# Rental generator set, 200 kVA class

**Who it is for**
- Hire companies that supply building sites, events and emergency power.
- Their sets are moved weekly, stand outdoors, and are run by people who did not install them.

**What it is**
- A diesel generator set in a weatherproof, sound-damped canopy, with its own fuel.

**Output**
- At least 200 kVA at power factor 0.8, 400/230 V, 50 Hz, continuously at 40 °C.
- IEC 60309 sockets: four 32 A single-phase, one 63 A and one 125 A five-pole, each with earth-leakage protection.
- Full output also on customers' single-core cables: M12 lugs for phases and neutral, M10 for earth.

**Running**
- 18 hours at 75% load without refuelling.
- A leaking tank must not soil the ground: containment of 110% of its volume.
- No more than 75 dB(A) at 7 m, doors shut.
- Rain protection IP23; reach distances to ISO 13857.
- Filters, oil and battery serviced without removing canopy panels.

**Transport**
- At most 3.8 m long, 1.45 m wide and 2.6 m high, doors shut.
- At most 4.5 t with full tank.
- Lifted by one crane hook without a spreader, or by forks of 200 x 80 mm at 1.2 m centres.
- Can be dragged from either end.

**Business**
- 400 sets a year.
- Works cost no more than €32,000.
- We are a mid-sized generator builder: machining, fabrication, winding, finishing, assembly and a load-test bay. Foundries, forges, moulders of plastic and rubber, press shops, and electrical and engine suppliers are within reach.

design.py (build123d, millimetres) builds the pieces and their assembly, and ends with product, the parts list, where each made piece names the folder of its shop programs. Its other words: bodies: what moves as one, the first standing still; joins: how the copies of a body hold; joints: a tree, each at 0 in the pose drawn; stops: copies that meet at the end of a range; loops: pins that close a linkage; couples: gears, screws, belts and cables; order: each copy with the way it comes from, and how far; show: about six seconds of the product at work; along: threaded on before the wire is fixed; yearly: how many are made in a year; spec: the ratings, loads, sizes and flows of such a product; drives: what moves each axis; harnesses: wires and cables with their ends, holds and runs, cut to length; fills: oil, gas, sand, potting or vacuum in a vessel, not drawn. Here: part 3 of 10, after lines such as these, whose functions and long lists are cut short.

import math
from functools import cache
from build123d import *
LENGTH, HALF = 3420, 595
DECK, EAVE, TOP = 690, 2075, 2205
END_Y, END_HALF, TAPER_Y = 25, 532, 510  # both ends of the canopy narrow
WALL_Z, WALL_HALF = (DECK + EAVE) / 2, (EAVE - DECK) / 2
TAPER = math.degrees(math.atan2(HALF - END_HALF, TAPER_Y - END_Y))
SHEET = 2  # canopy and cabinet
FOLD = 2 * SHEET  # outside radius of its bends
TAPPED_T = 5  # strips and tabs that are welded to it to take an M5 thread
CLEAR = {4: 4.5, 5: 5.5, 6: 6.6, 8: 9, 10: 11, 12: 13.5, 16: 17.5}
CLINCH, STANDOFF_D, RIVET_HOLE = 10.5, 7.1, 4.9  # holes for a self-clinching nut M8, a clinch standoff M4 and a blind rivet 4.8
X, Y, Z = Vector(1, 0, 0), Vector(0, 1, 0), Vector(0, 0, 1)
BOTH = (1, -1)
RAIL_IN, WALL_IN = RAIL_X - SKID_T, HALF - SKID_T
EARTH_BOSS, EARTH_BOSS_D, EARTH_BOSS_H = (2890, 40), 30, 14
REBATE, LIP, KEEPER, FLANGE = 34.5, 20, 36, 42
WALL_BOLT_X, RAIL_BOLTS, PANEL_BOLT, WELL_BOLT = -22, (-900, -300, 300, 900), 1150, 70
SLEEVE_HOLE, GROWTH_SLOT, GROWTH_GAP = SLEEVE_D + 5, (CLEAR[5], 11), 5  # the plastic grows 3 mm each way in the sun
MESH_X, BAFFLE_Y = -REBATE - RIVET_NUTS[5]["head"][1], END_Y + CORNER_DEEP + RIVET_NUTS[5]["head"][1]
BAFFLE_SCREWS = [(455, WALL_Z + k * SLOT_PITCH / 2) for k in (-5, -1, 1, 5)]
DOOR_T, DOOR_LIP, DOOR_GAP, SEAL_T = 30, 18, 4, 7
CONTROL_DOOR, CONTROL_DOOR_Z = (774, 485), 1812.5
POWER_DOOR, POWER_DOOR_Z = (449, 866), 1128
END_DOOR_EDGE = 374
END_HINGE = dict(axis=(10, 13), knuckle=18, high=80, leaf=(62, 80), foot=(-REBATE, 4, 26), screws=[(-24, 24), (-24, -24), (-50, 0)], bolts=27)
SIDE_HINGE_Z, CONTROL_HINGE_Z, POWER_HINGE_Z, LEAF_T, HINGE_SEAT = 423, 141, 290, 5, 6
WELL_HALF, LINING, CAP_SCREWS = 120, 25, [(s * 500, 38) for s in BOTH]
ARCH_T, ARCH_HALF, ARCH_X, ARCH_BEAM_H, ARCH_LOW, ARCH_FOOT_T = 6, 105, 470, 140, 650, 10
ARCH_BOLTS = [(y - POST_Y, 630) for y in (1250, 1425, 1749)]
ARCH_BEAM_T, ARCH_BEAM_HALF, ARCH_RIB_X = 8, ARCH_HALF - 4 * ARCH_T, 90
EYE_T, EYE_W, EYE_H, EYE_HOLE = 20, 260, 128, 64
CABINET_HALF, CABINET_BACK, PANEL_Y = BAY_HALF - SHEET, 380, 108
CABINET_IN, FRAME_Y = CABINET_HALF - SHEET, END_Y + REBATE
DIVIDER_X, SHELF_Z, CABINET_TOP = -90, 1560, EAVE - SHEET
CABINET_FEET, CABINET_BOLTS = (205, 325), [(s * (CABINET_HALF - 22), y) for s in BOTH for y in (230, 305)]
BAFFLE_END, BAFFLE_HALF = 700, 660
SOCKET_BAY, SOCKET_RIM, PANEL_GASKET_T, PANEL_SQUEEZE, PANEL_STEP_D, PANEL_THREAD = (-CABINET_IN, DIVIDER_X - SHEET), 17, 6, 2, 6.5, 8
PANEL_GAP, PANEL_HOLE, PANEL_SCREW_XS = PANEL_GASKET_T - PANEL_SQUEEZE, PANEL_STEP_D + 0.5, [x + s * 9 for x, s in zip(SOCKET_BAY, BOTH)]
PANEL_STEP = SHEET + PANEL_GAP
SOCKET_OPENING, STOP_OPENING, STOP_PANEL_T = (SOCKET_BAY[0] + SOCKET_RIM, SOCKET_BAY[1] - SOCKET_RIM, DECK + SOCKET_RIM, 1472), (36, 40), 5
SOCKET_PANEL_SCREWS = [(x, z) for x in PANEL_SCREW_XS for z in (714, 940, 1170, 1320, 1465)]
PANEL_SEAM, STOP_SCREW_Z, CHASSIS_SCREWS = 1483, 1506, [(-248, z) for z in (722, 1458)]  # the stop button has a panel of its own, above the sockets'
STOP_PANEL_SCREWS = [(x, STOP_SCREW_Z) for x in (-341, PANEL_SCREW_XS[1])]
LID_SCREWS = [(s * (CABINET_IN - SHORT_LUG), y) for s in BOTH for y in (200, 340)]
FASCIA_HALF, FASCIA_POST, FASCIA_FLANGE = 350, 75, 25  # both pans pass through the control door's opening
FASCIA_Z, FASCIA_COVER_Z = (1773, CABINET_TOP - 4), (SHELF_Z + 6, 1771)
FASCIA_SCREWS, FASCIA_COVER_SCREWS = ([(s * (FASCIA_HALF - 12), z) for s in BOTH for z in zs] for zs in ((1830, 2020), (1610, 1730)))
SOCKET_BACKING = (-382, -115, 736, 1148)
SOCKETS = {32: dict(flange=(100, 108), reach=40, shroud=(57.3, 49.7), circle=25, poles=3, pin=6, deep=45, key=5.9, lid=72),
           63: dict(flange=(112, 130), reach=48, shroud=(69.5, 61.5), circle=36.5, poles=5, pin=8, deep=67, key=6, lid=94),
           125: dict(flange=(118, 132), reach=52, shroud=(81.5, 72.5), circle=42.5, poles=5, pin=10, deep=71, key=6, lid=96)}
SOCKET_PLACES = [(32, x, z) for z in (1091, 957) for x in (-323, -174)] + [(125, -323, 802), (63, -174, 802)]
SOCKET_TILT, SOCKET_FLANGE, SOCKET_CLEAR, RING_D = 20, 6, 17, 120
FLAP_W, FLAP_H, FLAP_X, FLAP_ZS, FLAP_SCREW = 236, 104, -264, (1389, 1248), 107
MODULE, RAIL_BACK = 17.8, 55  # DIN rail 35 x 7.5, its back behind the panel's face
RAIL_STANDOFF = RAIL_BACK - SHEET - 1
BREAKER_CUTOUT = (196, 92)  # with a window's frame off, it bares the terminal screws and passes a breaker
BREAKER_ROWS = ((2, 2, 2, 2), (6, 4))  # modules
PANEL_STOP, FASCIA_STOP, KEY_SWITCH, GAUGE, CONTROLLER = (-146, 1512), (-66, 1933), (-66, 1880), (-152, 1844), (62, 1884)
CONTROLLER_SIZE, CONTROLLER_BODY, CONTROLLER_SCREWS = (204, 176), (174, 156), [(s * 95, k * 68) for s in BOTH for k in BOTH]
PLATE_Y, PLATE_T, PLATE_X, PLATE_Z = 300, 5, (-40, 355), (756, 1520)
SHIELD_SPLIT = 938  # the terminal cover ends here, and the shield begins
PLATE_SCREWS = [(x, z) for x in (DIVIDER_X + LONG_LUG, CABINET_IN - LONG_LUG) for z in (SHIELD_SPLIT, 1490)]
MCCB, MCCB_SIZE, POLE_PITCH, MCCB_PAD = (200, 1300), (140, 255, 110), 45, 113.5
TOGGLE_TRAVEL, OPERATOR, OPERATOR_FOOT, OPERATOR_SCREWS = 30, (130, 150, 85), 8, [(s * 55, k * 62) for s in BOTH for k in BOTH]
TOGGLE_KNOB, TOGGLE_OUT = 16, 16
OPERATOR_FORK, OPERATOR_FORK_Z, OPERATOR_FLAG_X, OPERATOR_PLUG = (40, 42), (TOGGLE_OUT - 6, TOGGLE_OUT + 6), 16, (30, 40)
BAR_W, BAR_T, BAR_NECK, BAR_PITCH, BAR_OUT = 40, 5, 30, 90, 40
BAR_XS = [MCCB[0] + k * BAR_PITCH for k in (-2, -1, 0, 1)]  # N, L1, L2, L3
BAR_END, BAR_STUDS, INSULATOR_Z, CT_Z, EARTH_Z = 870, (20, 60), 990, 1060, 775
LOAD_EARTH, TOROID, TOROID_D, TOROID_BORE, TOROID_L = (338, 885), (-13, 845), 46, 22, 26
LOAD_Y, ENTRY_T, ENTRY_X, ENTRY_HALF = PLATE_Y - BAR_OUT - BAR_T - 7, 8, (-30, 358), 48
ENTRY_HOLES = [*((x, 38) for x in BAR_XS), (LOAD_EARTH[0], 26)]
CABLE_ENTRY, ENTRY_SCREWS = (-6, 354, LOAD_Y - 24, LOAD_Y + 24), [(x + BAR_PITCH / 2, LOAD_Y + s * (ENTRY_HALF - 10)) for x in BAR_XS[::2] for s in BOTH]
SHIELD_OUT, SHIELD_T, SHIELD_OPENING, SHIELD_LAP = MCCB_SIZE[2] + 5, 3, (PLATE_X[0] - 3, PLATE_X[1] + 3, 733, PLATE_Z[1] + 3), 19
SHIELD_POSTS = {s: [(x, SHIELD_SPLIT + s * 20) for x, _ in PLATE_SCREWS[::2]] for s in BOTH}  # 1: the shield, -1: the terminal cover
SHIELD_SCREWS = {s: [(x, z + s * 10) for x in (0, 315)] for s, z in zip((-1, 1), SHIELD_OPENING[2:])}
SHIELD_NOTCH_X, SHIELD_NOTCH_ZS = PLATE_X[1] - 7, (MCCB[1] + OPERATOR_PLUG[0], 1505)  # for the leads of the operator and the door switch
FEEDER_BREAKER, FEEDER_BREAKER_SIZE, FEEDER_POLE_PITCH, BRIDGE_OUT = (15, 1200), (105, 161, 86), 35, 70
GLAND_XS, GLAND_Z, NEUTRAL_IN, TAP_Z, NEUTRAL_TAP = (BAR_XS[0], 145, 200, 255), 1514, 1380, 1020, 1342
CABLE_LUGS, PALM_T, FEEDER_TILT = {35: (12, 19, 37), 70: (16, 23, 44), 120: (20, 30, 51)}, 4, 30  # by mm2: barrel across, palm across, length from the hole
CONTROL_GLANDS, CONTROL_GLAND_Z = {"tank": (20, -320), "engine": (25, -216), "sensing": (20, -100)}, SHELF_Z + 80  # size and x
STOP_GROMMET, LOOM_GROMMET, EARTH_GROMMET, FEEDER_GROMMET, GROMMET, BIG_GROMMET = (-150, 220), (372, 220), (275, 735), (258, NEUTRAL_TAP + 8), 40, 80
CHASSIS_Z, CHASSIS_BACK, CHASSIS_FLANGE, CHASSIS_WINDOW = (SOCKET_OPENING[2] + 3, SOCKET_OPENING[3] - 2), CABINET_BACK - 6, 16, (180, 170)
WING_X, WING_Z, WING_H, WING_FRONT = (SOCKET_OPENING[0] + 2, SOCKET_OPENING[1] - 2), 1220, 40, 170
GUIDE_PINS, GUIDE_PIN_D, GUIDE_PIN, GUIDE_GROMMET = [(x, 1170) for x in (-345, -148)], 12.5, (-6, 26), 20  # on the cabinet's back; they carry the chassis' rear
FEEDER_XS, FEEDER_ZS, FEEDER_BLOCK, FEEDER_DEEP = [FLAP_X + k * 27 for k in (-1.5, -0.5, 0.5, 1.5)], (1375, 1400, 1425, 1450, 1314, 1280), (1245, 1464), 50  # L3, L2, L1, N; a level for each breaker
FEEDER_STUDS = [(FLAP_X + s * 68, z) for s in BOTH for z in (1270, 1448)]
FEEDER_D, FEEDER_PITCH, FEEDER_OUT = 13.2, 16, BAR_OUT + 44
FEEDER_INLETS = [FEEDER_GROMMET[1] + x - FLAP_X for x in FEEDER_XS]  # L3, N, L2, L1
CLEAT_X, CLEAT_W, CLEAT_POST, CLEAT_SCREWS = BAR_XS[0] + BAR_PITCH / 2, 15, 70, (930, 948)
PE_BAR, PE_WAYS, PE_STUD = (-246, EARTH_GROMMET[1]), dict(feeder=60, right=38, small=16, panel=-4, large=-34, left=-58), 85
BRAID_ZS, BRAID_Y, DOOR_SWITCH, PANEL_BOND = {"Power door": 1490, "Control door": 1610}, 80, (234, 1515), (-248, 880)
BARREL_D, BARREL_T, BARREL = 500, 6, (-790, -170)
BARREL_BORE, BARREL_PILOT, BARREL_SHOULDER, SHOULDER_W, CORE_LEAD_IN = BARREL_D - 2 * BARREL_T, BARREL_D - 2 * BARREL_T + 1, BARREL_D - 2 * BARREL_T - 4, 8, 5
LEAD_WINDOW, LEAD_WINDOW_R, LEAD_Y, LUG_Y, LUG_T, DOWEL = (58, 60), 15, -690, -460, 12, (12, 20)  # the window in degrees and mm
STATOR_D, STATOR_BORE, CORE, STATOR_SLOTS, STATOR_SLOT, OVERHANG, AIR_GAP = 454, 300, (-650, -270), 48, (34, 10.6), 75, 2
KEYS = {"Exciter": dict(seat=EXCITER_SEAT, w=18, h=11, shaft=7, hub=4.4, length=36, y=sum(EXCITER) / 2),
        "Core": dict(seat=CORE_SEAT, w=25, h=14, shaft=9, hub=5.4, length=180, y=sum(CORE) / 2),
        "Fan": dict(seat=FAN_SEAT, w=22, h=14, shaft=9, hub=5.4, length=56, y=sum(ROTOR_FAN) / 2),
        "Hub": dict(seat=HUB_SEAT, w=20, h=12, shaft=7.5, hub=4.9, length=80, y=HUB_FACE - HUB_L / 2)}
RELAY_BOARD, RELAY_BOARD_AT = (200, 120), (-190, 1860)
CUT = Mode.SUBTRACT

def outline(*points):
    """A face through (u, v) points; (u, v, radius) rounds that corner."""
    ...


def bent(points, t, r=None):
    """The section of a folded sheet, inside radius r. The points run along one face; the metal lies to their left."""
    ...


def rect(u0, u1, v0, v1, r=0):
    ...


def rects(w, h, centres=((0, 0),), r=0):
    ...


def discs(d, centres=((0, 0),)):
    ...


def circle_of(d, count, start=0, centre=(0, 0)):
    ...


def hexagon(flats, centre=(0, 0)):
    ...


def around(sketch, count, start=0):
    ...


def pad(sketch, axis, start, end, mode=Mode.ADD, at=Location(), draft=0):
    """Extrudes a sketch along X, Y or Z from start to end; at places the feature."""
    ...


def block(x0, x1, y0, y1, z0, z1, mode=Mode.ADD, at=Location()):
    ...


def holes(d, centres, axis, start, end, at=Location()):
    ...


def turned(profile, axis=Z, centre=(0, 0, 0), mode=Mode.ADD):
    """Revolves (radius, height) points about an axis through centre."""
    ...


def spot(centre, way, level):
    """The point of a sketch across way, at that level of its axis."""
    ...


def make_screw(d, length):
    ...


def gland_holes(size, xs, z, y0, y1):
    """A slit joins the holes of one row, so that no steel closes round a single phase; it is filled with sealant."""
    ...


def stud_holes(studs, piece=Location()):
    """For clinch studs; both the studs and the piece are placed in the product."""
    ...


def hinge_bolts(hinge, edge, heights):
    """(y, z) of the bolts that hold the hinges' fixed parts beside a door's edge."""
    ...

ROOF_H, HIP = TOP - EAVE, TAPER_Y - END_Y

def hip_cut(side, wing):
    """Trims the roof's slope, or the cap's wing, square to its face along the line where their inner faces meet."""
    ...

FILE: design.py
@cache
def make_roof_cap():
    """The upright end of a roof, with a pointed wing at each side."""
    with BuildPart() as cap:
        pad(bent([(-HALF, HIP), (-END_HALF, 0), (END_HALF, 0), (HALF, HIP)], SHEET), Z, 0, ROOF_H)
        for s in BOTH:
            hip_cut(s, True)
            block(-10, 10, HIP - 12, HIP + 20, 0, ROOF_H, CUT, Pos(s * END_HALF, 0, 0) * Rot(0, 0, -s * TAPER))
        holes(CLEAR[8], CAP_SCREWS, Y, 0, SHEET)
    return cap.part


@cache
def make_roof_cleat():
    """Stands behind the cap, on the cabinet or the end panel"""
    (x, z), _ = CAP_SCREWS
    with BuildPart() as cleat:
        pad(bent([(SHEET, z + 16), (SHEET, 0), (60, 0)], SHEET), X, -x - 16, x + 16)
        holes(CLINCH, CAP_SCREWS, Y, SHEET, FOLD)
    return cleat.part


WELL_BOLTS = [(s * (HALF + WALL_BOLT_X), k * WELL_BOLT) for s in BOTH for k in BOTH]


@cache
def make_roof_well():
    """The gutter between the roofs, in which the lifting eye stands."""
    with BuildPart() as well:
        pad(bent([(-WELL_HALF, 25), (-WELL_HALF, 0), (WELL_HALF, 0), (WELL_HALF, 25)], SHEET), X, 14 - HALF, HALF - 14)
        pad(rects(2 * HALF - FOLD, 2 * (WELL_HALF - FOLD - 2)), Z, 0, SHEET)
        pad(rects(EYE_W + 16, EYE_T + 16, r=4), Z, 0, SHEET, CUT)
        holes(CLEAR[8], WELL_BOLTS, Z, 0, SHEET)
    return well.part


@cache
def make_eye_seal():
    """Keeps rain out of the slot round the lifting eye"""
    with BuildPart() as seal:
        pad(rects(EYE_W + 60, EYE_T + 60, r=15), Z, 0, 3)
        pad(rects(EYE_W, EYE_T), Z, 0, 3, CUT)
    return seal.part


# Lifting arch

@cache
def make_arch_leg():
    out = RAIL_IN - ARCH_FOOT_T - ARCH_X
    with BuildPart() as leg:
        pad(bent([(out, ARCH_HALF), (0, ARCH_HALF), (0, -ARCH_HALF), (out, -ARCH_HALF)], ARCH_T, 2.5 * ARCH_T), Z, 0, EAVE - ARCH_LOW)
    return leg.part


@cache
def make_arch_beam():
    half = ARCH_BEAM_HALF
    with BuildPart() as beam:
        pad(bent([(half, -ARCH_BEAM_H), (half, 0), (-half, 0), (-half, -ARCH_BEAM_H)], ARCH_BEAM_T, 18), X, -ARCH_X, ARCH_X)
    return beam.part


@cache
def make_arch_rib():
    """Takes the lifting eye's pull into the beam's sides"""
    half, snipe = ARCH_BEAM_HALF - ARCH_BEAM_T, 22
    side = [(half - snipe, -ARCH_BEAM_T), (half, -ARCH_BEAM_T - snipe), (half, 20 - ARCH_BEAM_H)]
    with BuildPart() as rib:
        pad(outline(*side, *[(-y, z) for y, z in reversed(side)]), X, -ARCH_BEAM_T / 2, ARCH_BEAM_T / 2)
    return rib.part


@cache
def make_arch_foot():
    y0, y1, low = ARCH_BOLTS[0][0] - 30, ARCH_BOLTS[-1][0] + 30, ARCH_BOLTS[0][1] - 28 - ARCH_LOW
    with BuildPart() as foot:
        pad(outline((y0, low, 10), (y1, low, 10), (y1, 20, 10), (ARCH_HALF + 10, 200, 10), (-ARCH_HALF - 10, 200, 10), (y0, 20, 10)), X, -ARCH_FOOT_T / 2, ARCH_FOOT_T / 2)
        holes(CLEAR[16], [(y, z - ARCH_LOW) for y, z in ARCH_BOLTS], X, -ARCH_FOOT_T, ARCH_FOOT_T)
    return foot.part


@cache
def make_lifting_eye():
    with BuildPart() as eye:
        pad(outline((-EYE_W / 2, 0), (EYE_W / 2, 0), (EYE_W / 2, 15), (45, EYE_H, 55), (-45, EYE_H, 55), (-EYE_W / 2, 15)), Y, -EYE_T / 2, EYE_T / 2)
        holes(EYE_HOLE, [(0, EYE_H - EYE_HOLE)], Y, -EYE_T, EYE_T)
    return eye.part


# Cabinet. Its welded sheets share the skid's origin; what sits in a panel has z out of the panel's face and y up.

@cache
def make_cabinet_shell():
    """Its three walls stand on the deck, on a bead of sealant."""
    front, low = FRAME_Y + SHEET, DECK + FOLD + 2
    with BuildPart() as shell:
        pad(bent([(CABINET_HALF, front), (CABINET_HALF, CABINET_BACK), (-CABINET_HALF, CABINET_BACK), (-CABINET_HALF, front)], SHEET), Z, DECK, CABINET_TOP)
        block(-CABINET_HALF, -CABINET_IN, front, PANEL_Y, DECK, SHELF_Z, CUT)
        block(-CABINET_HALF, CABINET_HALF, CABINET_FEET[0] - SHEET, CABINET_FEET[1] + SHEET, DECK, low, CUT)
        pad(bent([(CABINET_HALF - FLANGE, DECK), (CABINET_HALF, DECK), (CABINET_HALF, low + 1)], SHEET) + bent([(-CABINET_HALF, low + 1), (-CABINET_HALF, DECK), (FLANGE - CABINET_HALF, DECK)], SHEET), Y, *CABINET_FEET)
        holes(CLINCH, CABINET_BOLTS, Z, DECK, DECK + SHEET)
        back = CABINET_BACK - SHEET, CABINET_BACK
        gland_holes(32, GLAND_XS, GLAND_Z, *back)
        holes(GUIDE_PIN_D + 0.2, GUIDE_PINS, Y, *back)
        for size, x in CONTROL_GLANDS.values():
            gland_holes(size, [x], CONTROL_GLAND_Z, *back)
        holes(STANDOFF_D, pcb_holes(RELAY_BOARD), Y, *back, Pos(spot(RELAY_BOARD_AT, Y, 0)))
        holes(6, [(BRAID_Y, z) for z in BRAID_ZS.values()], X, CABINET_IN, CABINET_HALF)
        stud_holes([*SHELL_STUDS, FASCIA_WALL_STUD])
        holes(CLEAR[6], [(0, 0)], Z, -SHEET, 0, BACK_PILLAR)
    return shell.part


@cache
def make_cabinet_shelf():
    with BuildPart() as shelf:
        pad(bent([(CABINET_BACK - SHEET, -20), (CABINET_BACK - SHEET, SHEET), (FRAME_Y + SHEET, SHEET)], SHEET), X, FOLD - CABINET_IN, CABINET_IN - FOLD)
        block(-CABINET_IN, CABINET_IN, FRAME_Y + SHEET, CABINET_BACK - 8, 0, SHEET)
        holes(GROMMET, [STOP_GROMMET, LOOM_GROMMET], Z, 0, SHEET)
        holes(CLEAR[4], [(DOOR_SWITCH[0] + x, DOOR_SWITCH_Y) for x, _ in DOOR_SWITCH_SCREWS], Z, 0, SHEET)
    return shelf.part


@cache
def make_cabinet_lid():
    with BuildPart() as lid:
        pad(rect(-CABINET_HALF, CABINET_HALF, FRAME_Y + SHEET, CABINET_BACK, 3), Z, 0, SHEET)
        holes(CLEAR[5], LID_SCREWS, Z, 0, SHEET)
    return lid.part


@cache
def make_cabinet_divider():
    with BuildPart() as divider:
        pad(bent([(0, FRAME_Y + SHEET), (0, CABINET_BACK - SHEET), (-22, CABINET_BACK - SHEET)], SHEET), Z, DECK, SHELF_Z)
        block(-22, 0, CABINET_BACK - 10, CABINET_BACK, SHELF_Z - 22, SHELF_Z, CUT)
        pad(discs(BIG_GROMMET, [FEEDER_GROMMET]) + discs(GROMMET, [EARTH_GROMMET]), X, -SHEET, 0, CUT)
    return divider.part


@cache
def make_socket_chassis():
    """Carries the feeder block, the earth terminal and the clips between the socket panel and two guide pins: the whole is wired on the bench, and draws out forward for service"""
    (low, high), (left, right), front = CHASSIS_Z, WING_X, PANEL_Y + SHEET
    channel, relief = lambda edge: bent([(right, edge), (right, CHASSIS_BACK), (left, CHASSIS_BACK), (left, edge)], SHEET), FOLD + 0.5
    with BuildPart() as chassis:
        pad(bent([(front, CHASSIS_SCREWS[0][1] + 9), (front, low), (CHASSIS_BACK, low), (CHASSIS_BACK, high), (front, high), (front, CHASSIS_SCREWS[1][1] - 9)], SHEET), X, left + relief, right - relief)
        holes(CLEAR[5], CHASSIS_SCREWS, Y, front, front + SHEET)
        pad(rects(*CHASSIS_WINDOW, [((left + right) / 2, (front + CHASSIS_BACK) / 2)], 20), Z, low, high, CUT)
        pad(channel(CHASSIS_BACK - CHASSIS_FLANGE), Z, low + relief, high - relief)
        pad(channel(WING_FRONT), Z, WING_Z - WING_H / 2, WING_Z + WING_H / 2)
        holes(GUIDE_GROMMET, GUIDE_PINS, Y, CHASSIS_BACK - SHEET, CHASSIS_BACK)
        stud_holes(CHASSIS_STUDS)
    return chassis.part


GUIDE_PIN_NOSE = [(2.5, GUIDE_PIN[1]), (GUIDE_PIN_D / 2, GUIDE_PIN[1] - 12)]


@cache
def make_guide_pin():
    """Its taper finds a grommet in the chassis, which grips it by 0.5"""
    with BuildPart() as pin:
        turned([(0, GUIDE_PIN[1]), *GUIDE_PIN_NOSE, (GUIDE_PIN_D / 2, GUIDE_PIN[0]), (0, GUIDE_PIN[0])])
    return pin.part


@cache
def make_socket_surround(t, screw_hole, inset=0):
    """The frame behind the socket panel and the stop panel, or its gasket. The frame is welded tight all round, from behind"""
    left, right = SOCKET_BAY
    with BuildPart() as surround:
        pad(rect(left + inset, right - inset, DECK + inset, SHELF_Z - inset), Y, 0, t)
        pad(rect(*SOCKET_OPENING, 3) + rects(*STOP_OPENING, [PANEL_STOP], 3) + discs(screw_hole, SOCKET_PANEL_SCREWS + STOP_PANEL_SCREWS), Y, 0, t, CUT)
    return surround.part


@cache
def make_panel_screw():
    with BuildPart() as screw:
        add(make_screw(5, PANEL_STEP + PANEL_THREAD))
        pad(discs(PANEL_STEP_D), Z, -PANEL_STEP, 0)
    return screw.part


@cache
def make_shield_frame():
    """Shuts the power compartment round the shield and the terminal cover"""
    with BuildPart() as frame:
        pad(rect(DIVIDER_X, CABINET_IN, DECK + 1, SHELF_Z), Z, -SHIELD_T, 0)
        pad(rect(*SHIELD_OPENING, 2) + discs(5, SHIELD_SCREWS[1] + SHIELD_SCREWS[-1]), Z, -SHIELD_T, 0, CUT)
    return frame.part


@cache
def make_anchor_rail():
    """The load cables are strapped to it, so that no pull reaches the bars"""
    with BuildPart() as rail:
        pad(bent([(-22, 0), (0, 0), (0, 40), (-22, 40)], SHEET), X, DIVIDER_X, CABINET_IN)
        pad(rects(6, 16, [(x + s * d / 2, 20) for x, d in ENTRY_HOLES for s in BOTH], 2), Y, -SHEET, 0, CUT)
    return rail.part


CABLE_FLAP_T = 3


@cache
def make_entry_plate():
    """Shuts the deck's opening; it is no steel, as each hole rings one phase"""
    with BuildPart() as plate:
        pad(rect(*ENTRY_X, LOAD_Y - ENTRY_HALF, LOAD_Y + ENTRY_HALF, 8), Z, 0, ENTRY_T)
        for x, d in ENTRY_HOLES:
            holes(d, [(x, LOAD_Y)], Z, 0, ENTRY_T)
        holes(CLEAR[5], ENTRY_SCREWS, Z, 0, ENTRY_T)
    return plate.part


def cable_flap_outlines():
    """Its rim, and a crossed slit over each hole."""
    (x0, x1), y0, y1 = ENTRY_X, LOAD_Y - 28, LOAD_Y + 28
    half = lambda r: [(1, -r), (1, -1), (r, -1), (r, 1), (1, 1), (1, r)]
    return [(x0, y0, 8), (x1, y0, 8), (x1, y1, 8), (x0, y1, 8)], [[(x + s * u, LOAD_Y + s * v) for s in BOTH for u, v in half(d / 2)] for x, d in ENTRY_HOLES]


@cache
def make_cable_flap():
    """Keeps dust and vermin out of the entry plate's holes"""
    blank, crosses = cable_flap_outlines()
    with BuildPart() as flap:
        pad(outline(*blank), Z, 0, CABLE_FLAP_T)
        for cross in crosses:
            pad(outline(*cross), Z, 0, CABLE_FLAP_T, CUT)
    return flap.part


END_HINGE_BOLTS = hinge_bolts(END_HINGE, END_DOOR_EDGE, [z + s * pitch for z, pitch in ((CONTROL_DOOR_Z, CONTROL_HINGE_Z), (POWER_DOOR_Z, POWER_HINGE_Z)) for s in BOTH])


@cache
def make_door_frame():
    with BuildPart() as frame:
        pad(bent([(-LIP, DECK), (SHEET, DECK), (SHEET, EAVE - 1), (-LIP, EAVE - 1)], SHEET), X, -CABINET_HALF, CABINET_HALF)  # sill and drip edge
        block(-CABINET_HALF, DIVIDER_X - SHEET, -LIP, SHEET, DECK, SHELF_Z, CUT)
        for (w, h), z in ((CONTROL_DOOR, CONTROL_DOOR_Z), (POWER_DOOR, POWER_DOOR_Z)):
            lip = LIP - DOOR_GAP
            pad(rect(END_DOOR_EDGE - w + KEEPER - DOOR_GAP, END_DOOR_EDGE - lip, z - h / 2 + lip, z + h / 2 - lip, 6), Y, 0, SHEET, CUT)
        holes(CLEAR[8], END_HINGE_BOLTS, Y, 0, SHEET)
    return frame.part


@cache
def make_inlet_baffle():
    """Leads the air from the slots past the cabinet, and holds the red post"""
    length = BAFFLE_END - BAFFLE_Y
    with BuildPart() as baffle:
        pad(bent([(-25, length), (0, length), (0, 0), (70, 0)], SHEET), Z, -BAFFLE_HALF, BAFFLE_HALF)
        pad(rects(*GROWTH_SLOT, [(x - CABINET_HALF, z - WALL_Z) for x, z in BAFFLE_SCREWS], CLEAR[5] / 2), Y, 0, SHEET, CUT)
        stud_holes(BAFFLE_CLIPS, INLET_BAFFLES[1])
    return baffle.part


@cache
def make_panel_lug(reach):
    """A tab, tapped M5 at its origin, which stands on a wall at x = -reach."""
    with BuildPart() as lug:
        pad(outline((-reach, -15), (10, -15, 5), (10, 15, 5), (-reach, 15)), Z, -TAPPED_T, 0)
        holes(5, [(0, 0)], Z, -TAPPED_T, 0)
    return lug.part


@cache
def make_fascia_post():
    """Stands on the shelf against a side wall, and takes the screws of both fascia pans"""
    with BuildPart() as post:
        pad(rect(CABINET_IN - FASCIA_POST, CABINET_IN, SHELF_Z + SHEET, CABINET_TOP - 2), Y, -TAPPED_T / 2, TAPPED_T / 2)
        holes(5, [(x, z) for x, z in FASCIA_SCREWS + FASCIA_COVER_SCREWS if x > 0], Y, -TAPPED_T / 2, TAPPED_T / 2)
    return post.part


def socket_screws(amps, x=0, z=0):
    w, h = SOCKETS[amps]["flange"]
    return [(x + s * (w / 2 - 9), z + k * (h / 2 - 9)) for s in BOTH for k in BOTH]


def socket_barrel(amps):
    return SOCKETS[amps]["shroud"][0] + 8


@cache
def make_socket_panel():
    with BuildPart() as panel:
        pad(rect(1 - CABINET_IN, DIVIDER_X - SHEET - 1, DECK + 3, PANEL_SEAM - 0.5, 2), Y, 0, SHEET)
        for amps, x, z in SOCKET_PLACES:
            holes(socket_barrel(amps) + SOCKET_CLEAR, [(x, z)], Y, 0, SHEET)
            holes(CLEAR[5], socket_screws(amps, x, z), Y, 0, SHEET)
        for z in FLAP_ZS:
            pad(rects(*BREAKER_CUTOUT, [(FLAP_X, z)], 3), Y, 0, SHEET, CUT)
            holes(STANDOFF_D, [(FLAP_X + s * FLAP_SCREW, z) for s in BOTH], Y, 0, SHEET)
        pad(discs(PANEL_HOLE, SOCKET_PANEL_SCREWS) + discs(CLEAR[5], CHASSIS_SCREWS), Y, 0, SHEET, CUT)
    return panel.part


@cache
def make_stop_panel():
    """Thick enough to press its gasket with two screws. It stands proud of the socket panel, and sheds rain past the seam."""
    with BuildPart() as panel:
        pad(rect(1 - CABINET_IN, DIVIDER_X - SHEET - 1, PANEL_SEAM + 0.5, SHELF_Z - 1, 2), Y, 0, STOP_PANEL_T)
        holes(22.3, [PANEL_STOP], Y, 0, STOP_PANEL_T)  # 22 mm hole
        holes(PANEL_HOLE, STOP_PANEL_SCREWS, Y, 0, STOP_PANEL_T)
    return panel.part


@cache
def make_socket_backing():
    """Takes the sockets' screws, and the push and pull of their plugs"""
    with BuildPart() as plate:
        pad(rect(*SOCKET_BACKING, 5), Y, 0, TAPPED_T)
        for amps, x, z in SOCKET_PLACES:
            holes(socket_barrel(amps) + SOCKET_CLEAR, [(x, z)], Y, 0, TAPPED_T)
            holes(5, socket_screws(amps, x, z), Y, 0, TAPPED_T)
    return plate.part


def fascia_pan(heights, screws):
    """Its ends lie on the posts; between them, top and bottom are folded back."""
    (low, high), between = heights, CABINET_IN - FASCIA_POST - 4
    pad(bent([(FASCIA_FLANGE, high), (0, high), (0, low), (FASCIA_FLANGE, low)], SHEET), X, -between, between)
    pad(rect(-FASCIA_HALF, FASCIA_HALF, low + FOLD + 2, high - FOLD - 2, 3), Y, 0, SHEET)
    holes(CLEAR[5], screws, Y, 0, SHEET)


@cache
def make_fascia_cover():
    """Comes off first, so that the fascia's looms can be unplugged"""
    with BuildPart() as cover:
        fascia_pan(FASCIA_COVER_Z, FASCIA_COVER_SCREWS)
    return cover.part


@cache
def make_control_fascia():
    with BuildPart() as fascia:
        fascia_pan(FASCIA_Z, FASCIA_SCREWS)
        pad(rects(CONTROLLER_BODY[0] + 1, CONTROLLER_BODY[1] + 1, [CONTROLLER], 2), Y, 0, SHEET, CUT)
        holes(CLEAR[4], [(CONTROLLER[0] + x, CONTROLLER[1] + z) for x, z in CONTROLLER_SCREWS], Y, 0, SHEET)
        holes(22.3, [FASCIA_STOP, KEY_SWITCH], Y, 0, SHEET)  # 22 mm holes
        holes(52.5, [GAUGE], Y, 0, SHEET)
        stud_holes([FASCIA_STUD], Pos(0, PANEL_Y, 0))
    return fascia.part


SOCKET_AXIS = Rot(SOCKET_TILT, 0, 0)


def lid_pivot(amps):
    """(y, z) of the lid's pin, along the socket's slanted axis."""
    return (RING_D if amps == 125 else SOCKETS[amps]["lid"]) / 2 + 7, SOCKETS[amps]["reach"] - 3


@cache
def make_socket(amps):
    size, barrel, (py, pz) = SOCKETS[amps], socket_barrel(amps), lid_pivot(amps)
    reach, floor, (outer, inner) = size["reach"], size["reach"] - size["deep"] - 1, size["shroud"]
    groove = outer / 2 + size["key"] + 0.5
    pins = circle_of(size["circle"], size["poles"], -90)
    with BuildPart() as socket:  # IEC 60309, earth at 6 o'clock
        pad(rects(*size["flange"], r=7), Z, 0, SOCKET_FLANGE)
        pad(discs(barrel), Z, floor - 16, reach, at=SOCKET_AXIS)
        block(-6.5, 6.5, -groove - 2, 0, floor - 2, reach, at=SOCKET_AXIS)
        pad(outline((0, pz - 30), (barrel / 2, pz - 30), (py + 5, pz - 8), (py + 5, pz + 5, 4), (py - 5, pz + 5, 4), (py - 5, pz - 14), (0, pz - 14)), X, -14, 14, at=SOCKET_AXIS)
        block(-8.1, 8.1, py - 7, py + 7, pz - 6, pz + 7, CUT, SOCKET_AXIS)
        pad(discs(4, [(py, pz)]), X, -14, 14, at=SOCKET_AXIS)
        holes(outer + 1.4, [(0, 0)], Z, floor, reach, SOCKET_AXIS)
        block(-3.5, 3.5, -groove, 0, floor, reach, CUT, SOCKET_AXIS)  # for the plug's key
        pad(discs(inner - 2.5), Z, floor, reach - 1, at=SOCKET_AXIS)
        pad(discs(size["pin"] + 2.3, pins[:1]) + discs(size["pin"] + 0.3, pins[1:]), Z, floor, reach, CUT, SOCKET_AXIS)
        holes(min(size["pin"], 8), pins, Z, floor - 16, floor - 4, SOCKET_AXIS)  # terminals
        holes(CLEAR[5], socket_screws(amps), Z, 0, SOCKET_FLANGE)
    return socket.part


@cache
def make_socket_lid(amps):
    r, reach, (py, pz) = SOCKETS[amps]["lid"] / 2, SOCKETS[amps]["reach"], lid_pivot(amps)
    with BuildPart() as lid:
        turned([(0, reach), (r, reach), (r, reach + 7, 4), (0, reach + 9)])
        pad(outline((r - 14, reach + 3), (py - 5, reach + 3), (py - 5, pz - 5, 4.5), (py + 5, pz - 5, 4.5), (py + 5, reach + 11, 6), (r - 14, reach + 11, 3)), X, -8, 8)
        holes(4.1, [(py, pz)], X, -8, 8)
    return lid.part


@cache
def make_bayonet_ring():
    r, reach = SOCKETS[125]["lid"] / 2, SOCKETS[125]["reach"]
    with BuildPart() as ring:
        turned([(r, reach), (r + 5, reach), (r + 5, reach - 14), (RING_D / 2, reach - 14), (RING_D / 2, reach + 12, 4), (r - 7, reach + 12), (r - 7, reach + 8), (r, reach + 8)])
        block(-8, 8, 0, RING_D, reach + 3, reach + 12, CUT)
    return ring.part


FLAP_PIVOT, FLAP_HINGE = (FLAP_H / 2 - 9, 17), 80


@cache
def make_flap_frame():
    y, z = FLAP_PIVOT
    with BuildPart() as frame:
        pad(rects(FLAP_W, FLAP_H, r=4), Z, 0, 8)
        pad(rect(y - 6, FLAP_H / 2, 7, z + 6, 3), X, 3 - FLAP_W / 2, FLAP_W / 2 - 3)
        pad(rects(24.2, 30, [(s * FLAP_HINGE, y) for s in BOTH]), Z, 8, 30, CUT)
        pad(discs(4, [FLAP_PIVOT]), X, -FLAP_HINGE - 14, FLAP_HINGE + 14)
        pad(rects(max(map(sum, BREAKER_ROWS)) * MODULE + 1, 46), Z, 0, 8, CUT)  # cover window, ten modules knocked out
        holes(CLEAR[5], [(s * FLAP_SCREW, 0) for s in BOTH], Z, 0, 8)
    return frame.part


@cache
def make_flap():
    (y, z), low = FLAP_PIVOT, 8 - FLAP_H / 2
    with BuildPart() as flap:
        pad(outline((low, 8), (y - 9, 8), (y - 9, 30, 4), (low, 30, 6)), X, 2 - FLAP_W / 2, FLAP_W / 2 - 2)
        pad(outline((low + 2, 8), (y - 11, 8), (y - 11, 28, 2), (low + 2, 28, 4)), X, 4 - FLAP_W / 2, FLAP_W / 2 - 4, CUT)
        for x in (FLAP_HINGE, -FLAP_HINGE):
            pad(outline((y - 10, z - 5), (y + 5, z - 5, 4.5), (y + 5, z + 5, 4.5), (y - 10, z + 5)), X, x - 12, x + 12)
        holes(4.1, [FLAP_PIVOT], X, -FLAP_W, FLAP_W)
    return flap.part


@cache
def make_flap_catch():
    with BuildPart() as catch:
        pad(rect(-FLAP_H / 2, 8 - FLAP_H / 2, 8, 24, 1.5), X, -14, 14)
    return catch.part


@cache
def make_din_rail():
    with BuildPart() as rail:  # DIN rail 35 x 7.5
        pad(outline((-17.5, 7.5), (-17.5, 6.5), (-13.5, 6.5), (-13.5, 0), (13.5, 0), (13.5, 6.5), (17.5, 6.5), (17.5, 7.5), (12.5, 7.5), (12.5, 1), (-12.5, 1), (-12.5, 7.5)), X, -FLAP_SCREW - 8, FLAP_SCREW + 8)
        holes(5.3, [(s * FLAP_SCREW, 0) for s in BOTH], Z, 0, 1)
    return rail.part

@cache
def make_branch_breaker(modules):
    w = modules * MODULE - 0.1
    with BuildPart() as breaker:  # DIN foot; the rail's face lies at z = 5.5
        pad(rects(w, 85), Z, 0, 49.5)
        pad(rects(w, 45), Z, 49.5, 70)
        block(4 - w / 2, w / 2 - 4, 2, 10, 70, 78)
        pad(rect(-16, 16, 0, 5.5), X, -w, w, CUT)
        pad(rect(-17.6, 17.6, 4.3, 5.5), X, -w, w, CUT)
        poles = min(modules, 4)
        pad(rects(10, 16, [((k - (poles - 1) / 2) * w / poles, s * 42.5) for k in range(poles) for s in BOTH]), Z, 24, 35, CUT)
    return breaker.part


@cache
def make_end_stop():
    with BuildPart() as stop:  # about the rail's back
        pad(rect(-22, 22, 2, 38, 3), X, -4, 4)
        pad(rect(-15, 15, 0, 7.5), X, -4, 4, CUT)
        pad(rect(-17.5, 17.5, 6.5, 7.5), X, -4, 4, CUT)
    return stop.part


@cache
def make_blank_module():
    """Fills an unused way of the cover window, and stops its row."""
    w = MODULE - 0.1
    with BuildPart() as blank:
        pad(rects(w, 45), Z, 2, 72)
        pad(rect(-15, 15, 0, 7.5), X, -w, w, CUT)
        pad(rect(-17.5, 17.5, 6.5, 7.5), X, -w, w, CUT)
    return blank.part


@cache
def make_feeder_block():
    """Four shrouded bars, fed from the side, with a row of terminals for each breaker; about the chassis' back, with z out of it."""
    with BuildPart() as case:
        pad(rect(FLAP_X - 57, FLAP_X + 57, *FEEDER_BLOCK, 4), Z, 0, FEEDER_DEEP)
        pad(rects(156, 24, [(FLAP_X, z) for _, z in FEEDER_STUDS[:2]], 5), Z, 0, 4)
        holes(CLEAR[6], FEEDER_STUDS, Z, 0, 4)
        holes(12, [(x, z) for x in FEEDER_XS for z in FEEDER_ZS], Z, FEEDER_DEEP - 8, FEEDER_DEEP)
        holes(16, [(z, FEEDER_DEEP / 2) for z in FEEDER_INLETS], X, FLAP_X + 49, FLAP_X + 57)
    return case.part


@cache
def make_earth_terminal():
    ways = [x + k for name, x in PE_WAYS.items() for k in ((-5, 5) if name in ("left", "right") else (0,))]
    with BuildPart() as bar:
        pad(rects(2 * PE_STUD + 18, 16, r=3), Z, 0, 4)
        pad(rects(144, 16), Z, 0, 16)
        holes(CLEAR[6], [(s * PE_STUD, 0) for s in BOTH], Z, 0, 4)
        holes(8, [(x, 0) for x in ways], Z, 6, 16)
        pad(discs(6, [(x, 10) for x in ways]), Y, 8, 12)  # clamping screws
    return bar.part


DOOR_SWITCH_SCREWS, DOOR_SWITCH_Y = [(s * 24, 0) for s in BOTH], FRAME_Y + 15


@cache
def make_door_switch():
    """Hangs under the shelf, behind the power door."""
    with BuildPart() as switch:
        pad(rects(60, 20, r=3), Z, -4, 0)
        pad(rects(32, 20, r=3), Z, -58, 0)
        holes(CLEAR[4], DOOR_SWITCH_SCREWS, Z, -4, 0)
    return switch.part


MAGNET_H, MAGNET_FLOOR = 32, 6  # its face comes within 4.5 of the switch, which closes at 10


@cache
def make_door_magnet():
    with BuildPart() as magnet:
        turned([(CLEAR[6] / 2, 0), (15, 0), (15, MAGNET_H, 2), (8, MAGNET_H), (8, MAGNET_FLOOR), (CLEAR[6] / 2, MAGNET_FLOOR)])
    return magnet.part


@cache
def make_rail_standoff():
    top = RAIL_STANDOFF + SHEET
    with BuildPart() as standoff:
        pad(hexagon(10), Z, 0, RAIL_STANDOFF)
        pad(discs(STANDOFF_D), Z, RAIL_STANDOFF, top)
        holes(5, [(0, 0)], Z, 0, 14)
        holes(5, [(0, 0)], Z, top - 14, top)
    return standoff.part


@cache
def make_button_body():
    with BuildPart() as body:  # 22 mm device
        turned([(0, -13), (11, -13), (11, 0), (14.75, 0), (14.75, 11, 1.2), (9.1, 11), (9.1, 2), (0, 2)])
    return body.part


@cache
def make_button_contacts():
    """The contact blocks on the ring that screws onto the body."""
    with BuildPart() as contacts:
        pad(rects(29.5, 29.5, r=2), Z, -19, -14)
        turned([(11, -SHEET), (14.5, -SHEET), (14.5, -14), (11, -14)])
        pad(rects(9.7, 38, [(-5, 0), (5, 0)]), Z, -47, -19)
        holes(4, [(x, s * 10) for x in (-5, 5) for s in BOTH], Z, -47, -40)  # push-in terminals
    return contacts.part


@cache
def make_stop_head():
    with BuildPart() as head:
        turned([(0, 7), (9, 7), (9, 20), (20, 20, 1.5), (20, 39, 9.5), (0, 39)])
    return head.part


@cache
def make_key():
    with BuildPart() as key:
        turned([(0, 2), (9, 2), (9, 14, 1), (0, 14)])
        pad(outline((-4, 14), (4, 14), (4, 18), (11, 20, 3), (11, 38, 6), (-11, 38, 6), (-11, 20, 3), (-4, 18)), X, -1.2, 1.2)
    return key.part


def header(poles, centre, mouth):
    """The socket for a pluggable terminal of 5.08 pitch, in a unit's back."""
    pad(rects(5.08 * poles + 0.4, 15.4, [centre]), Z, mouth, mouth + 8, CUT)


CONTROLLER_HEADERS = {"control": (11, (0, 60)), "sensing": (7, (-36, -60)), "current": (8, (38, -60))}


@cache
def make_fuel_gauge():
    with BuildPart() as gauge:
        turned([(0, -45), (26, -45), (26, 0), (29, 0), (29, 6, 2), (24, 6), (24, 3), (0, 3)])
        pad([face for k in range(5) for face in around(rect(16, 22, -0.5, 0.5), 1, 30 + 30 * k)], Z, 2.6, 3, CUT)
        pad(around(rect(-3, 19, -1, 1), 1, 40), Z, 3, 4)
        header(3, (0, 0), -45)
    return gauge.part


@cache
def make_gauge_ring():
    with BuildPart() as ring:
        turned([(26, -SHEET), (31, -SHEET), (31, -SHEET - 12), (26, -SHEET - 12)])
    return ring.part


DISPLAY, CONTROL_KEYS = ((86, 92), (-14, -3)), [(62, 44), (62, 23)]


@cache
def make_controller():
    (w, h), (size, centre) = CONTROLLER_SIZE, DISPLAY
    with BuildPart() as controller:
        pad(rects(w, h, r=14), Z, 0, 8)
        pad(rects(*CONTROLLER_BODY, r=3), Z, -55, 0)
        holes(4, CONTROLLER_SCREWS, Z, 0, 7)  # brass inserts
        pad(rects(size[0] + 16, size[1] + 28, [centre], 5), Z, 6, 8, CUT)
        turned([(0, 8), (24, 8), (24, 14, 3), (12, 14), (12, 16, 1), (0, 16)], Z, (68, -40, 0))  # scroll wheel
        pad(rects(22, 12, [(62, 2)], 4), Z, 8, 10)
        pad(rects(150, 20, [(0, 60), (0, -60)]), Z, -67, -55)  # terminal strips
        for poles, at in CONTROLLER_HEADERS.values():
            header(poles, at, -67)
    return controller.part


@cache
def make_display():
    with BuildPart() as display:
        pad(rects(*DISPLAY[0], r=2), Z, 6, 7.5)
    return display.part


@cache
def make_control_key():
    with BuildPart() as key:
        pad(rects(26, 15, r=6), Z, 8, 10.5)
    return key.part


# Power section. Its pieces have z out of the mounting plate and y up.

MCCB_SCREWS = [(s * POLE_PITCH / 2, k * 90) for s in BOTH for k in BOTH]
MCCB_PADS = [(k * POLE_PITCH, s * MCCB_PAD) for s in BOTH for k in (-1, 0, 1)]
INSULATORS = [(x, INSULATOR_Z) for x in BAR_XS] + [(BAR_XS[0], MCCB[1])]
CT_FEET, CT_TERMINAL = [(s * 28, s * 24) for s in BOTH], (0, 15, 80)
CT_SCREWS = [(x + u, CT_Z + v) for x in BAR_XS[1:] for u, v in CT_FEET]
EARTH_FIXINGS, EARTH_STUDS = [(x, EARTH_Z) for x in (TOROID[0], LOAD_EARTH[0])], [*((x + BAR_PITCH / 2, EARTH_Z) for x in BAR_XS[:3]), LOAD_EARTH]
EARTH_TOP = EARTH_BOSS_H + BAR_T
TOROID_OUT, TOROID_FEET, TOROID_LEAD = EARTH_TOP + CABLE_LUGS[70][0] / 2, [(s * 16, -s * 19) for s in BOTH], (TOROID_D / 2, 0, 8)
FEEDER_BREAKER_SCREWS = [(s * FEEDER_POLE_PITCH / 2, s * 62.5) for s in BOTH]


@cache
def make_mounting_plate():
    with BuildPart() as plate:
        pad(rect(*PLATE_X, *PLATE_Z, 5), Z, -PLATE_T, 0)
        pad(rect(GLAND_XS[0] - 25, GLAND_XS[-1] + 35, GLAND_Z - 30, PLATE_Z[1] + 20, 10), Z, -PLATE_T, 0, CUT)
        holes(CLEAR[5], PLATE_SCREWS, Z, -PLATE_T, 0)
        holes(5, SHIELD_POSTS[1] + SHIELD_POSTS[-1] + [(TOROID[0] + x, TOROID[1] + y) for x, y in TOROID_FEET], Z, -PLATE_T, 0)
        holes(5, [(MCCB[0] + x, MCCB[1] + y) for x, y in MCCB_SCREWS] + CT_SCREWS + [(CLEAT_X, z) for z in CLEAT_SCREWS], Z, -PLATE_T, 0)
        holes(CLEAR[8], INSULATORS, Z, -PLATE_T, 0)
    return plate.part


@cache
def make_main_breaker():
    w, h, d = MCCB_SIZE
    with BuildPart() as breaker:
        pad(rects(w, h, r=3), Z, 0, d)
        pad(rects(31.5, 60, [(x, math.copysign(h / 2, y)) for x, y in MCCB_PADS]), Z, BAR_OUT - 4, d, CUT)
        holes(11, MCCB_PADS, Z, 18, d)
        holes(5.4, MCCB_SCREWS, Z, 0, d)
        holes(11, MCCB_SCREWS, Z, 12, d)
        holes(5, OPERATOR_SCREWS, Z, d - 10, d)  # brass inserts
        pad(rects(22.2, 56), Z, d - 10, d, CUT)  # the toggle's ends stop in this slot
        pad(rects(30.2, 56), Z, d - 10, d - 5.9, CUT)
    return breaker.part


@cache
def make_breaker_pad():
    with BuildPart() as plate:
        pad(rects(29.7, 28), Z, BAR_OUT - 4, BAR_OUT)
        holes(10, [(0, 0)], Z, 0, BAR_OUT)
    return plate.part


@cache
def make_breaker_toggle():
    d = MCCB_SIZE[2]
    with BuildPart() as toggle:
        pad(rect(-15, 15, -28, -2), Z, d - 10, d - 6)
        pad(outline((-28, d - 6), (-2, d - 6), (-9, d + 6, 6), (-9, d + TOGGLE_OUT), (-21, d + TOGGLE_OUT), (-21, d + 6, 6)), X, -11, 11)
        pad(discs(TOGGLE_KNOB, [(-TOGGLE_TRAVEL / 2, d + TOGGLE_OUT)]), X, -11, 11)
    return toggle.part


@cache
def make_operator_case():
    """On the breaker's front. Its gear motor lets the controller close the breaker behind the shut power door."""
    (w, h, d), (fork_w, fork_l), (low, high) = OPERATOR, OPERATOR_FORK, OPERATOR_FORK_Z
    with BuildPart() as case:
        pad(rects(w, h, r=6), Z, 0, d)
        fillet(case.edges().group_by(Axis.Z)[-1], 4)
        pad(rects(26, 30, OPERATOR_SCREWS, 3), Z, OPERATOR_FOOT, d, CUT)
        holes(CLEAR[5], OPERATOR_SCREWS, Z, 0, OPERATOR_FOOT)
        pad(rects(24, 30 + TOGGLE_TRAVEL), Z, 0, 30, CUT)
        pad(rects(fork_w + 0.2, fork_l + TOGGLE_TRAVEL), Z, low - 0.1, high + 0.1, CUT)  # the fork's guide and end stops
        pad(rects(6.4, 8 + TOGGLE_TRAVEL, [(OPERATOR_FLAG_X, 0)]), Z, high, d, CUT)
        pad(rects(22, 16 + TOGGLE_TRAVEL, [(OPERATOR_FLAG_X, 0)], 2), Z, d - 6, d, CUT)
        pad(rects(26, 96, [(-22, 0)], 6), Z, d - 10, d, CUT)
        pad(rects(18, 76, [(-22, -6)], 5), Z, d - 10, d - 1)  # hand lever, folded in
        pad(rects(15.7, 15.4, [OPERATOR_PLUG]), X, w / 2 - 8, w / 2, CUT)  # pluggable terminal 5.08, three poles
    return case.part


@cache
def make_operator_fork():
    """Its slot takes the toggle's knob; it carries the position flag."""
    y, (low, high), top = -TOGGLE_TRAVEL / 2, OPERATOR_FORK_Z, OPERATOR[2] - 3
    with BuildPart() as fork:
        pad(rects(*OPERATOR_FORK, [(0, y)], 2), Z, low, high)
        pad(rects(23, TOGGLE_KNOB + 0.2, [(0, y)]), Z, low, high, CUT)
        pad(rects(6, 6, [(OPERATOR_FLAG_X, y)]), Z, high, top)
        pad(rects(20, 14, [(OPERATOR_FLAG_X, y)], 2), Z, top - 2, top)
    return fork.part


def bar_holes():
    holes(CLEAR[12], [(0, y) for y in BAR_STUDS], Z, 0, BAR_T)  # bar end 40
    holes(CLEAR[8], [(0, z - BAR_END) for z in (INSULATOR_Z, TAP_Z)], Z, 0, BAR_T)


@cache
def make_phase_bar(crank):
    """About its lower end; the neck, offset by crank, lies on the breaker's pad."""
    pad_y, low, w, n = MCCB[1] - MCCB_PAD - BAR_END, CT_Z + 35 - BAR_END, BAR_W / 2, BAR_NECK / 2
    with BuildPart() as bar:
        pad(outline((-w, 0, 3), (w, 0, 3), (w, low, 5), (crank + n, low + 65, 5), (crank + n, pad_y + 13, 2), (crank - n, pad_y + 13, 2), (crank - n, low + 65, 5), (-w, low, 5)), Z, 0, BAR_T)
        bar_holes()
        holes(CLEAR[10], [(crank, pad_y)], Z, 0, BAR_T)
    return bar.part


@cache
def make_neutral_bar():
    top = NEUTRAL_IN + 20 - BAR_END
    with BuildPart() as bar:
        pad(rect(-BAR_W / 2, BAR_W / 2, 0, top, 3), Z, 0, BAR_T)
        bar_holes()
        holes(CLEAR[12], [(0, NEUTRAL_IN - BAR_END)], Z, 0, BAR_T)
        holes(CLEAR[8], [(0, z - BAR_END) for z in (MCCB[1], NEUTRAL_TAP)], Z, 0, BAR_T)
    return bar.part


@cache
def make_earth_bar():
    """Passes behind the load cables, and rises to their earth stud."""
    left, (right, top), half = EARTH_FIXINGS[0][0], LOAD_EARTH, 15
    with BuildPart() as bar:
        pad(outline((left - half, EARTH_Z - half, 3), (right + half, EARTH_Z - half, 3), (right + half, top + half, 3), (right - half, top + half, 3),
                    (right - half, EARTH_Z + half, 5), (left - half, EARTH_Z + half, 3)), Z, 0, BAR_T)
        holes(CLEAR[10], EARTH_FIXINGS + EARTH_STUDS, Z, 0, BAR_T)
    return bar.part


@cache
def make_leakage_toroid():
    """Round the earth link, by which all earth leakage comes back to the star point."""
    with BuildPart() as toroid:
        pad(rects(TOROID_D, TOROID_L + 24, r=3), Z, 0, 4)
        pad(rects(TOROID_D, TOROID_L), Z, 0, TOROID_OUT)
        pad(discs(TOROID_D, [(0, TOROID_OUT)]), Y, -TOROID_L / 2, TOROID_L / 2)
        holes(TOROID_BORE, [(0, TOROID_OUT)], Y, -TOROID_L, TOROID_L)
        holes(CLEAR[5], TOROID_FEET, Z, 0, 4)
    return toroid.part


@cache
def make_breaker_bridge():
    """Holds the feeder breaker over the neutral bar; one leg only, so that no steel closes round the bar."""
    half = FEEDER_BREAKER_SIZE[0] / 2
    with BuildPart() as bridge:
        pad(bent([(half, BRIDGE_OUT), (8 - half, BRIDGE_OUT), (8 - half, 0)], PLATE_T), Y, -75, 75)
        holes(5, FEEDER_BREAKER_SCREWS, Z, BRIDGE_OUT - PLATE_T, BRIDGE_OUT)
    return bridge.part


@cache
def make_feeder_breaker():
    (w, h, d), poles = FEEDER_BREAKER_SIZE, [k * FEEDER_POLE_PITCH for k in (-1, 0, 1)]
    with BuildPart() as breaker:
        pad(rects(w, h, r=3), Z, 0, d)
        pad(rects(28, 54, r=3), Z, d - 4, d, CUT)
        pad(rect(4, 16, d - 5, d + 16, 4), X, -9, 9)  # toggle, on
        for s in BOTH:
            holes(16, [(x, FEEDER_OUT - BRIDGE_OUT) for x in poles], Y, s * h / 2, s * (h / 2 - 8))  # shrouded cage terminals
            holes(7, [(x, s * 70) for x in poles], Z, d - 20, d)
        holes(5.4, FEEDER_BREAKER_SCREWS, Z, 0, d)
        holes(11, FEEDER_BREAKER_SCREWS, Z, 14, d)
    return breaker.part


def lug_barrel(mm2, tilt, along=None):
    """A place on the barrel's axis, which is its x; at the barrel's mouth unless along is given."""
    barrel, palm, length = CABLE_LUGS[mm2]
    return Pos(palm / 2, 0, 0) * Rot(0, -tilt, 0) * Pos(along or length - palm / 2, 0, barrel / 2)


@cache
def make_cable_lug(mm2, d, tilt=0):
    """As crimped, with the conductor in its barrel."""
    (barrel, palm, length), neck = CABLE_LUGS[mm2], 12
    with BuildPart() as lug:
        pad(outline((palm / 2, -palm / 2), (palm / 2, palm / 2), (-palm / 2, palm / 2, 0.4 * palm), (-palm / 2, -palm / 2, 0.4 * palm)), Z, 0, PALM_T)
        loft([rect(-palm / 2, palm / 2, 0, PALM_T)[0].moved(Plane.YZ.offset(palm / 2).location), discs(barrel)[0].moved(lug_barrel(mm2, tilt, neck) * Plane.YZ.location)])
        pad(discs(barrel), X, neck + palm / 2 - length, 0, at=lug_barrel(mm2, tilt))
        holes({8: 8.4, 10: 10.5, 12: 13}[d], [(0, 0)], Z, 0, PALM_T)
    return lug.part


@cache
def make_insulator():
    with BuildPart() as post:
        pad(discs(32), Z, 0, BAR_OUT)
        pad(outline(*circle_of(40, 8)), Z, 12, 28)
        holes(8, [(0, 0)], Z, 0, 14)
        holes(8, [(0, 0)], Z, BAR_OUT - 14, BAR_OUT)
    return post.part


@cache
def make_current_transformer():
    with BuildPart() as case:
        pad(rect(-35, 35, 0, 92, 5), Y, -15, 15)
        pad(rects(70, 62, r=3), Z, 0, 4)
        pad(rects(40.5, 10.5, [(0, BAR_OUT + BAR_T / 2)]), Y, -15, 15, CUT)  # CT window for a 40 bar
        holes(CLEAR[5], CT_FEET, Z, 0, 4)
        holes(5, [(s * 6, CT_TERMINAL[2]) for s in BOTH], Y, 7, 15)  # terminals S1 and S2
    return case.part


FEEDER_LANES, CLEAT_H = [TAP_Z - k * FEEDER_PITCH for k in (2, 3)], FEEDER_OUT - CLEAT_POST  # L2, L3


@cache
def cleat_blank():
    """One jaw of the cleat that holds the two long socket taps; their middles lie on z = 0."""
    low, high = CLEAT_SCREWS[0] - 9, FEEDER_LANES[0] + FEEDER_PITCH
    with BuildPart() as jaw:
        pad(outline((low, 0), (low, -CLEAT_H, 3), (high, -CLEAT_H, 6), (high, 0)), X, -CLEAT_W / 2, CLEAT_W / 2)
        holes(FEEDER_D, [(z, 0) for z in FEEDER_LANES], X, -CLEAT_W / 2, CLEAT_W / 2)
    return jaw.part


@cache
def make_cleat_jaw():
    with BuildPart() as jaw:
        add(cleat_blank())
        holes(CLEAR[5], [(0, z) for z in CLEAT_SCREWS], Z, -CLEAT_H, 0)
    return jaw.part


def shield_sheet(s):
    """From the split up (1) or down (-1) onto the frame."""
    x0, x1, low, high = SHIELD_OPENING
    pad(rect(x0 + 2, x1 - 2, *sorted((SHIELD_SPLIT + s, (high if s > 0 else low) + s * SHIELD_LAP)), 6), Z, 0, SHIELD_T)
    holes(CLEAR[5], SHIELD_POSTS[s] + SHIELD_SCREWS[s], Z, 0, SHIELD_T)


@cache
def make_terminal_shield():
    """Stays on while the load is connected; only the two breakers' fronts come through it."""
    with BuildPart() as shield:
        shield_sheet(1)
        pad(rects(OPERATOR[0] + 6, OPERATOR[1] + 6, [MCCB], 8), Z, 0, SHIELD_T, CUT)
        pad(rects(FEEDER_BREAKER_SIZE[0] + 24, FEEDER_BREAKER_SIZE[1] + 4, [(FEEDER_BREAKER[0] - 10, FEEDER_BREAKER[1])], 5), Z, 0, SHIELD_T, CUT)
        pad(rects(30, 12, [(SHIELD_NOTCH_X + 7, z) for z in SHIELD_NOTCH_ZS], 5), Z, 0, SHIELD_T, CUT)
    return shield.part


@cache
def make_terminal_cover():
    """Over the load studs."""
    with BuildPart() as cover:
        shield_sheet(-1)
    return cover.part


# Alternator. All its pieces lie about the shaft, with y = 0 on the flywheel housing's face.

def tube(outside, inside, y0, y1):
    turned([(inside / 2, y0), (outside / 2, y0), (outside / 2, y1), (inside / 2, y1)], Y)


def keyway(name, y0, y1):
    """Through a hub, at the top of its bore."""
    key = KEYS[name]
    block(-key["w"] / 2, key["w"] / 2, y0, y1, 0, key["seat"] / 2 + key["hub"], CUT)


DOWELS = [Rot(0, s * 90, 0) * Pos(0, sum(CORE) / 2, BARREL_D / 2 - DOWEL[1]) for s in BOTH]


def dowel_holes():
    r, floor = DOWEL[0] / 2, BARREL_D / 2 - DOWEL[1] - 2
    for s in BOTH:
        turned([(0, s * (floor - 0.6 * r)), (r, s * floor), (r, s * BARREL_D), (0, s * BARREL_D)], X, (0, sum(CORE) / 2, 0), CUT)


BARREL_INSIDE = [(d / 2, y) for d, y in ((BARREL_PILOT, BARREL[0]), (BARREL_PILOT, CORE[0] - SHOULDER_W), (BARREL_SHOULDER, CORE[0] - SHOULDER_W), (BARREL_SHOULDER, CORE[0]),
                                         (BARREL_BORE, CORE[0]), (BARREL_BORE, CORE[1]), (BARREL_PILOT, CORE[1] + CORE_LEAD_IN), (BARREL_PILOT, BARREL[1]))]
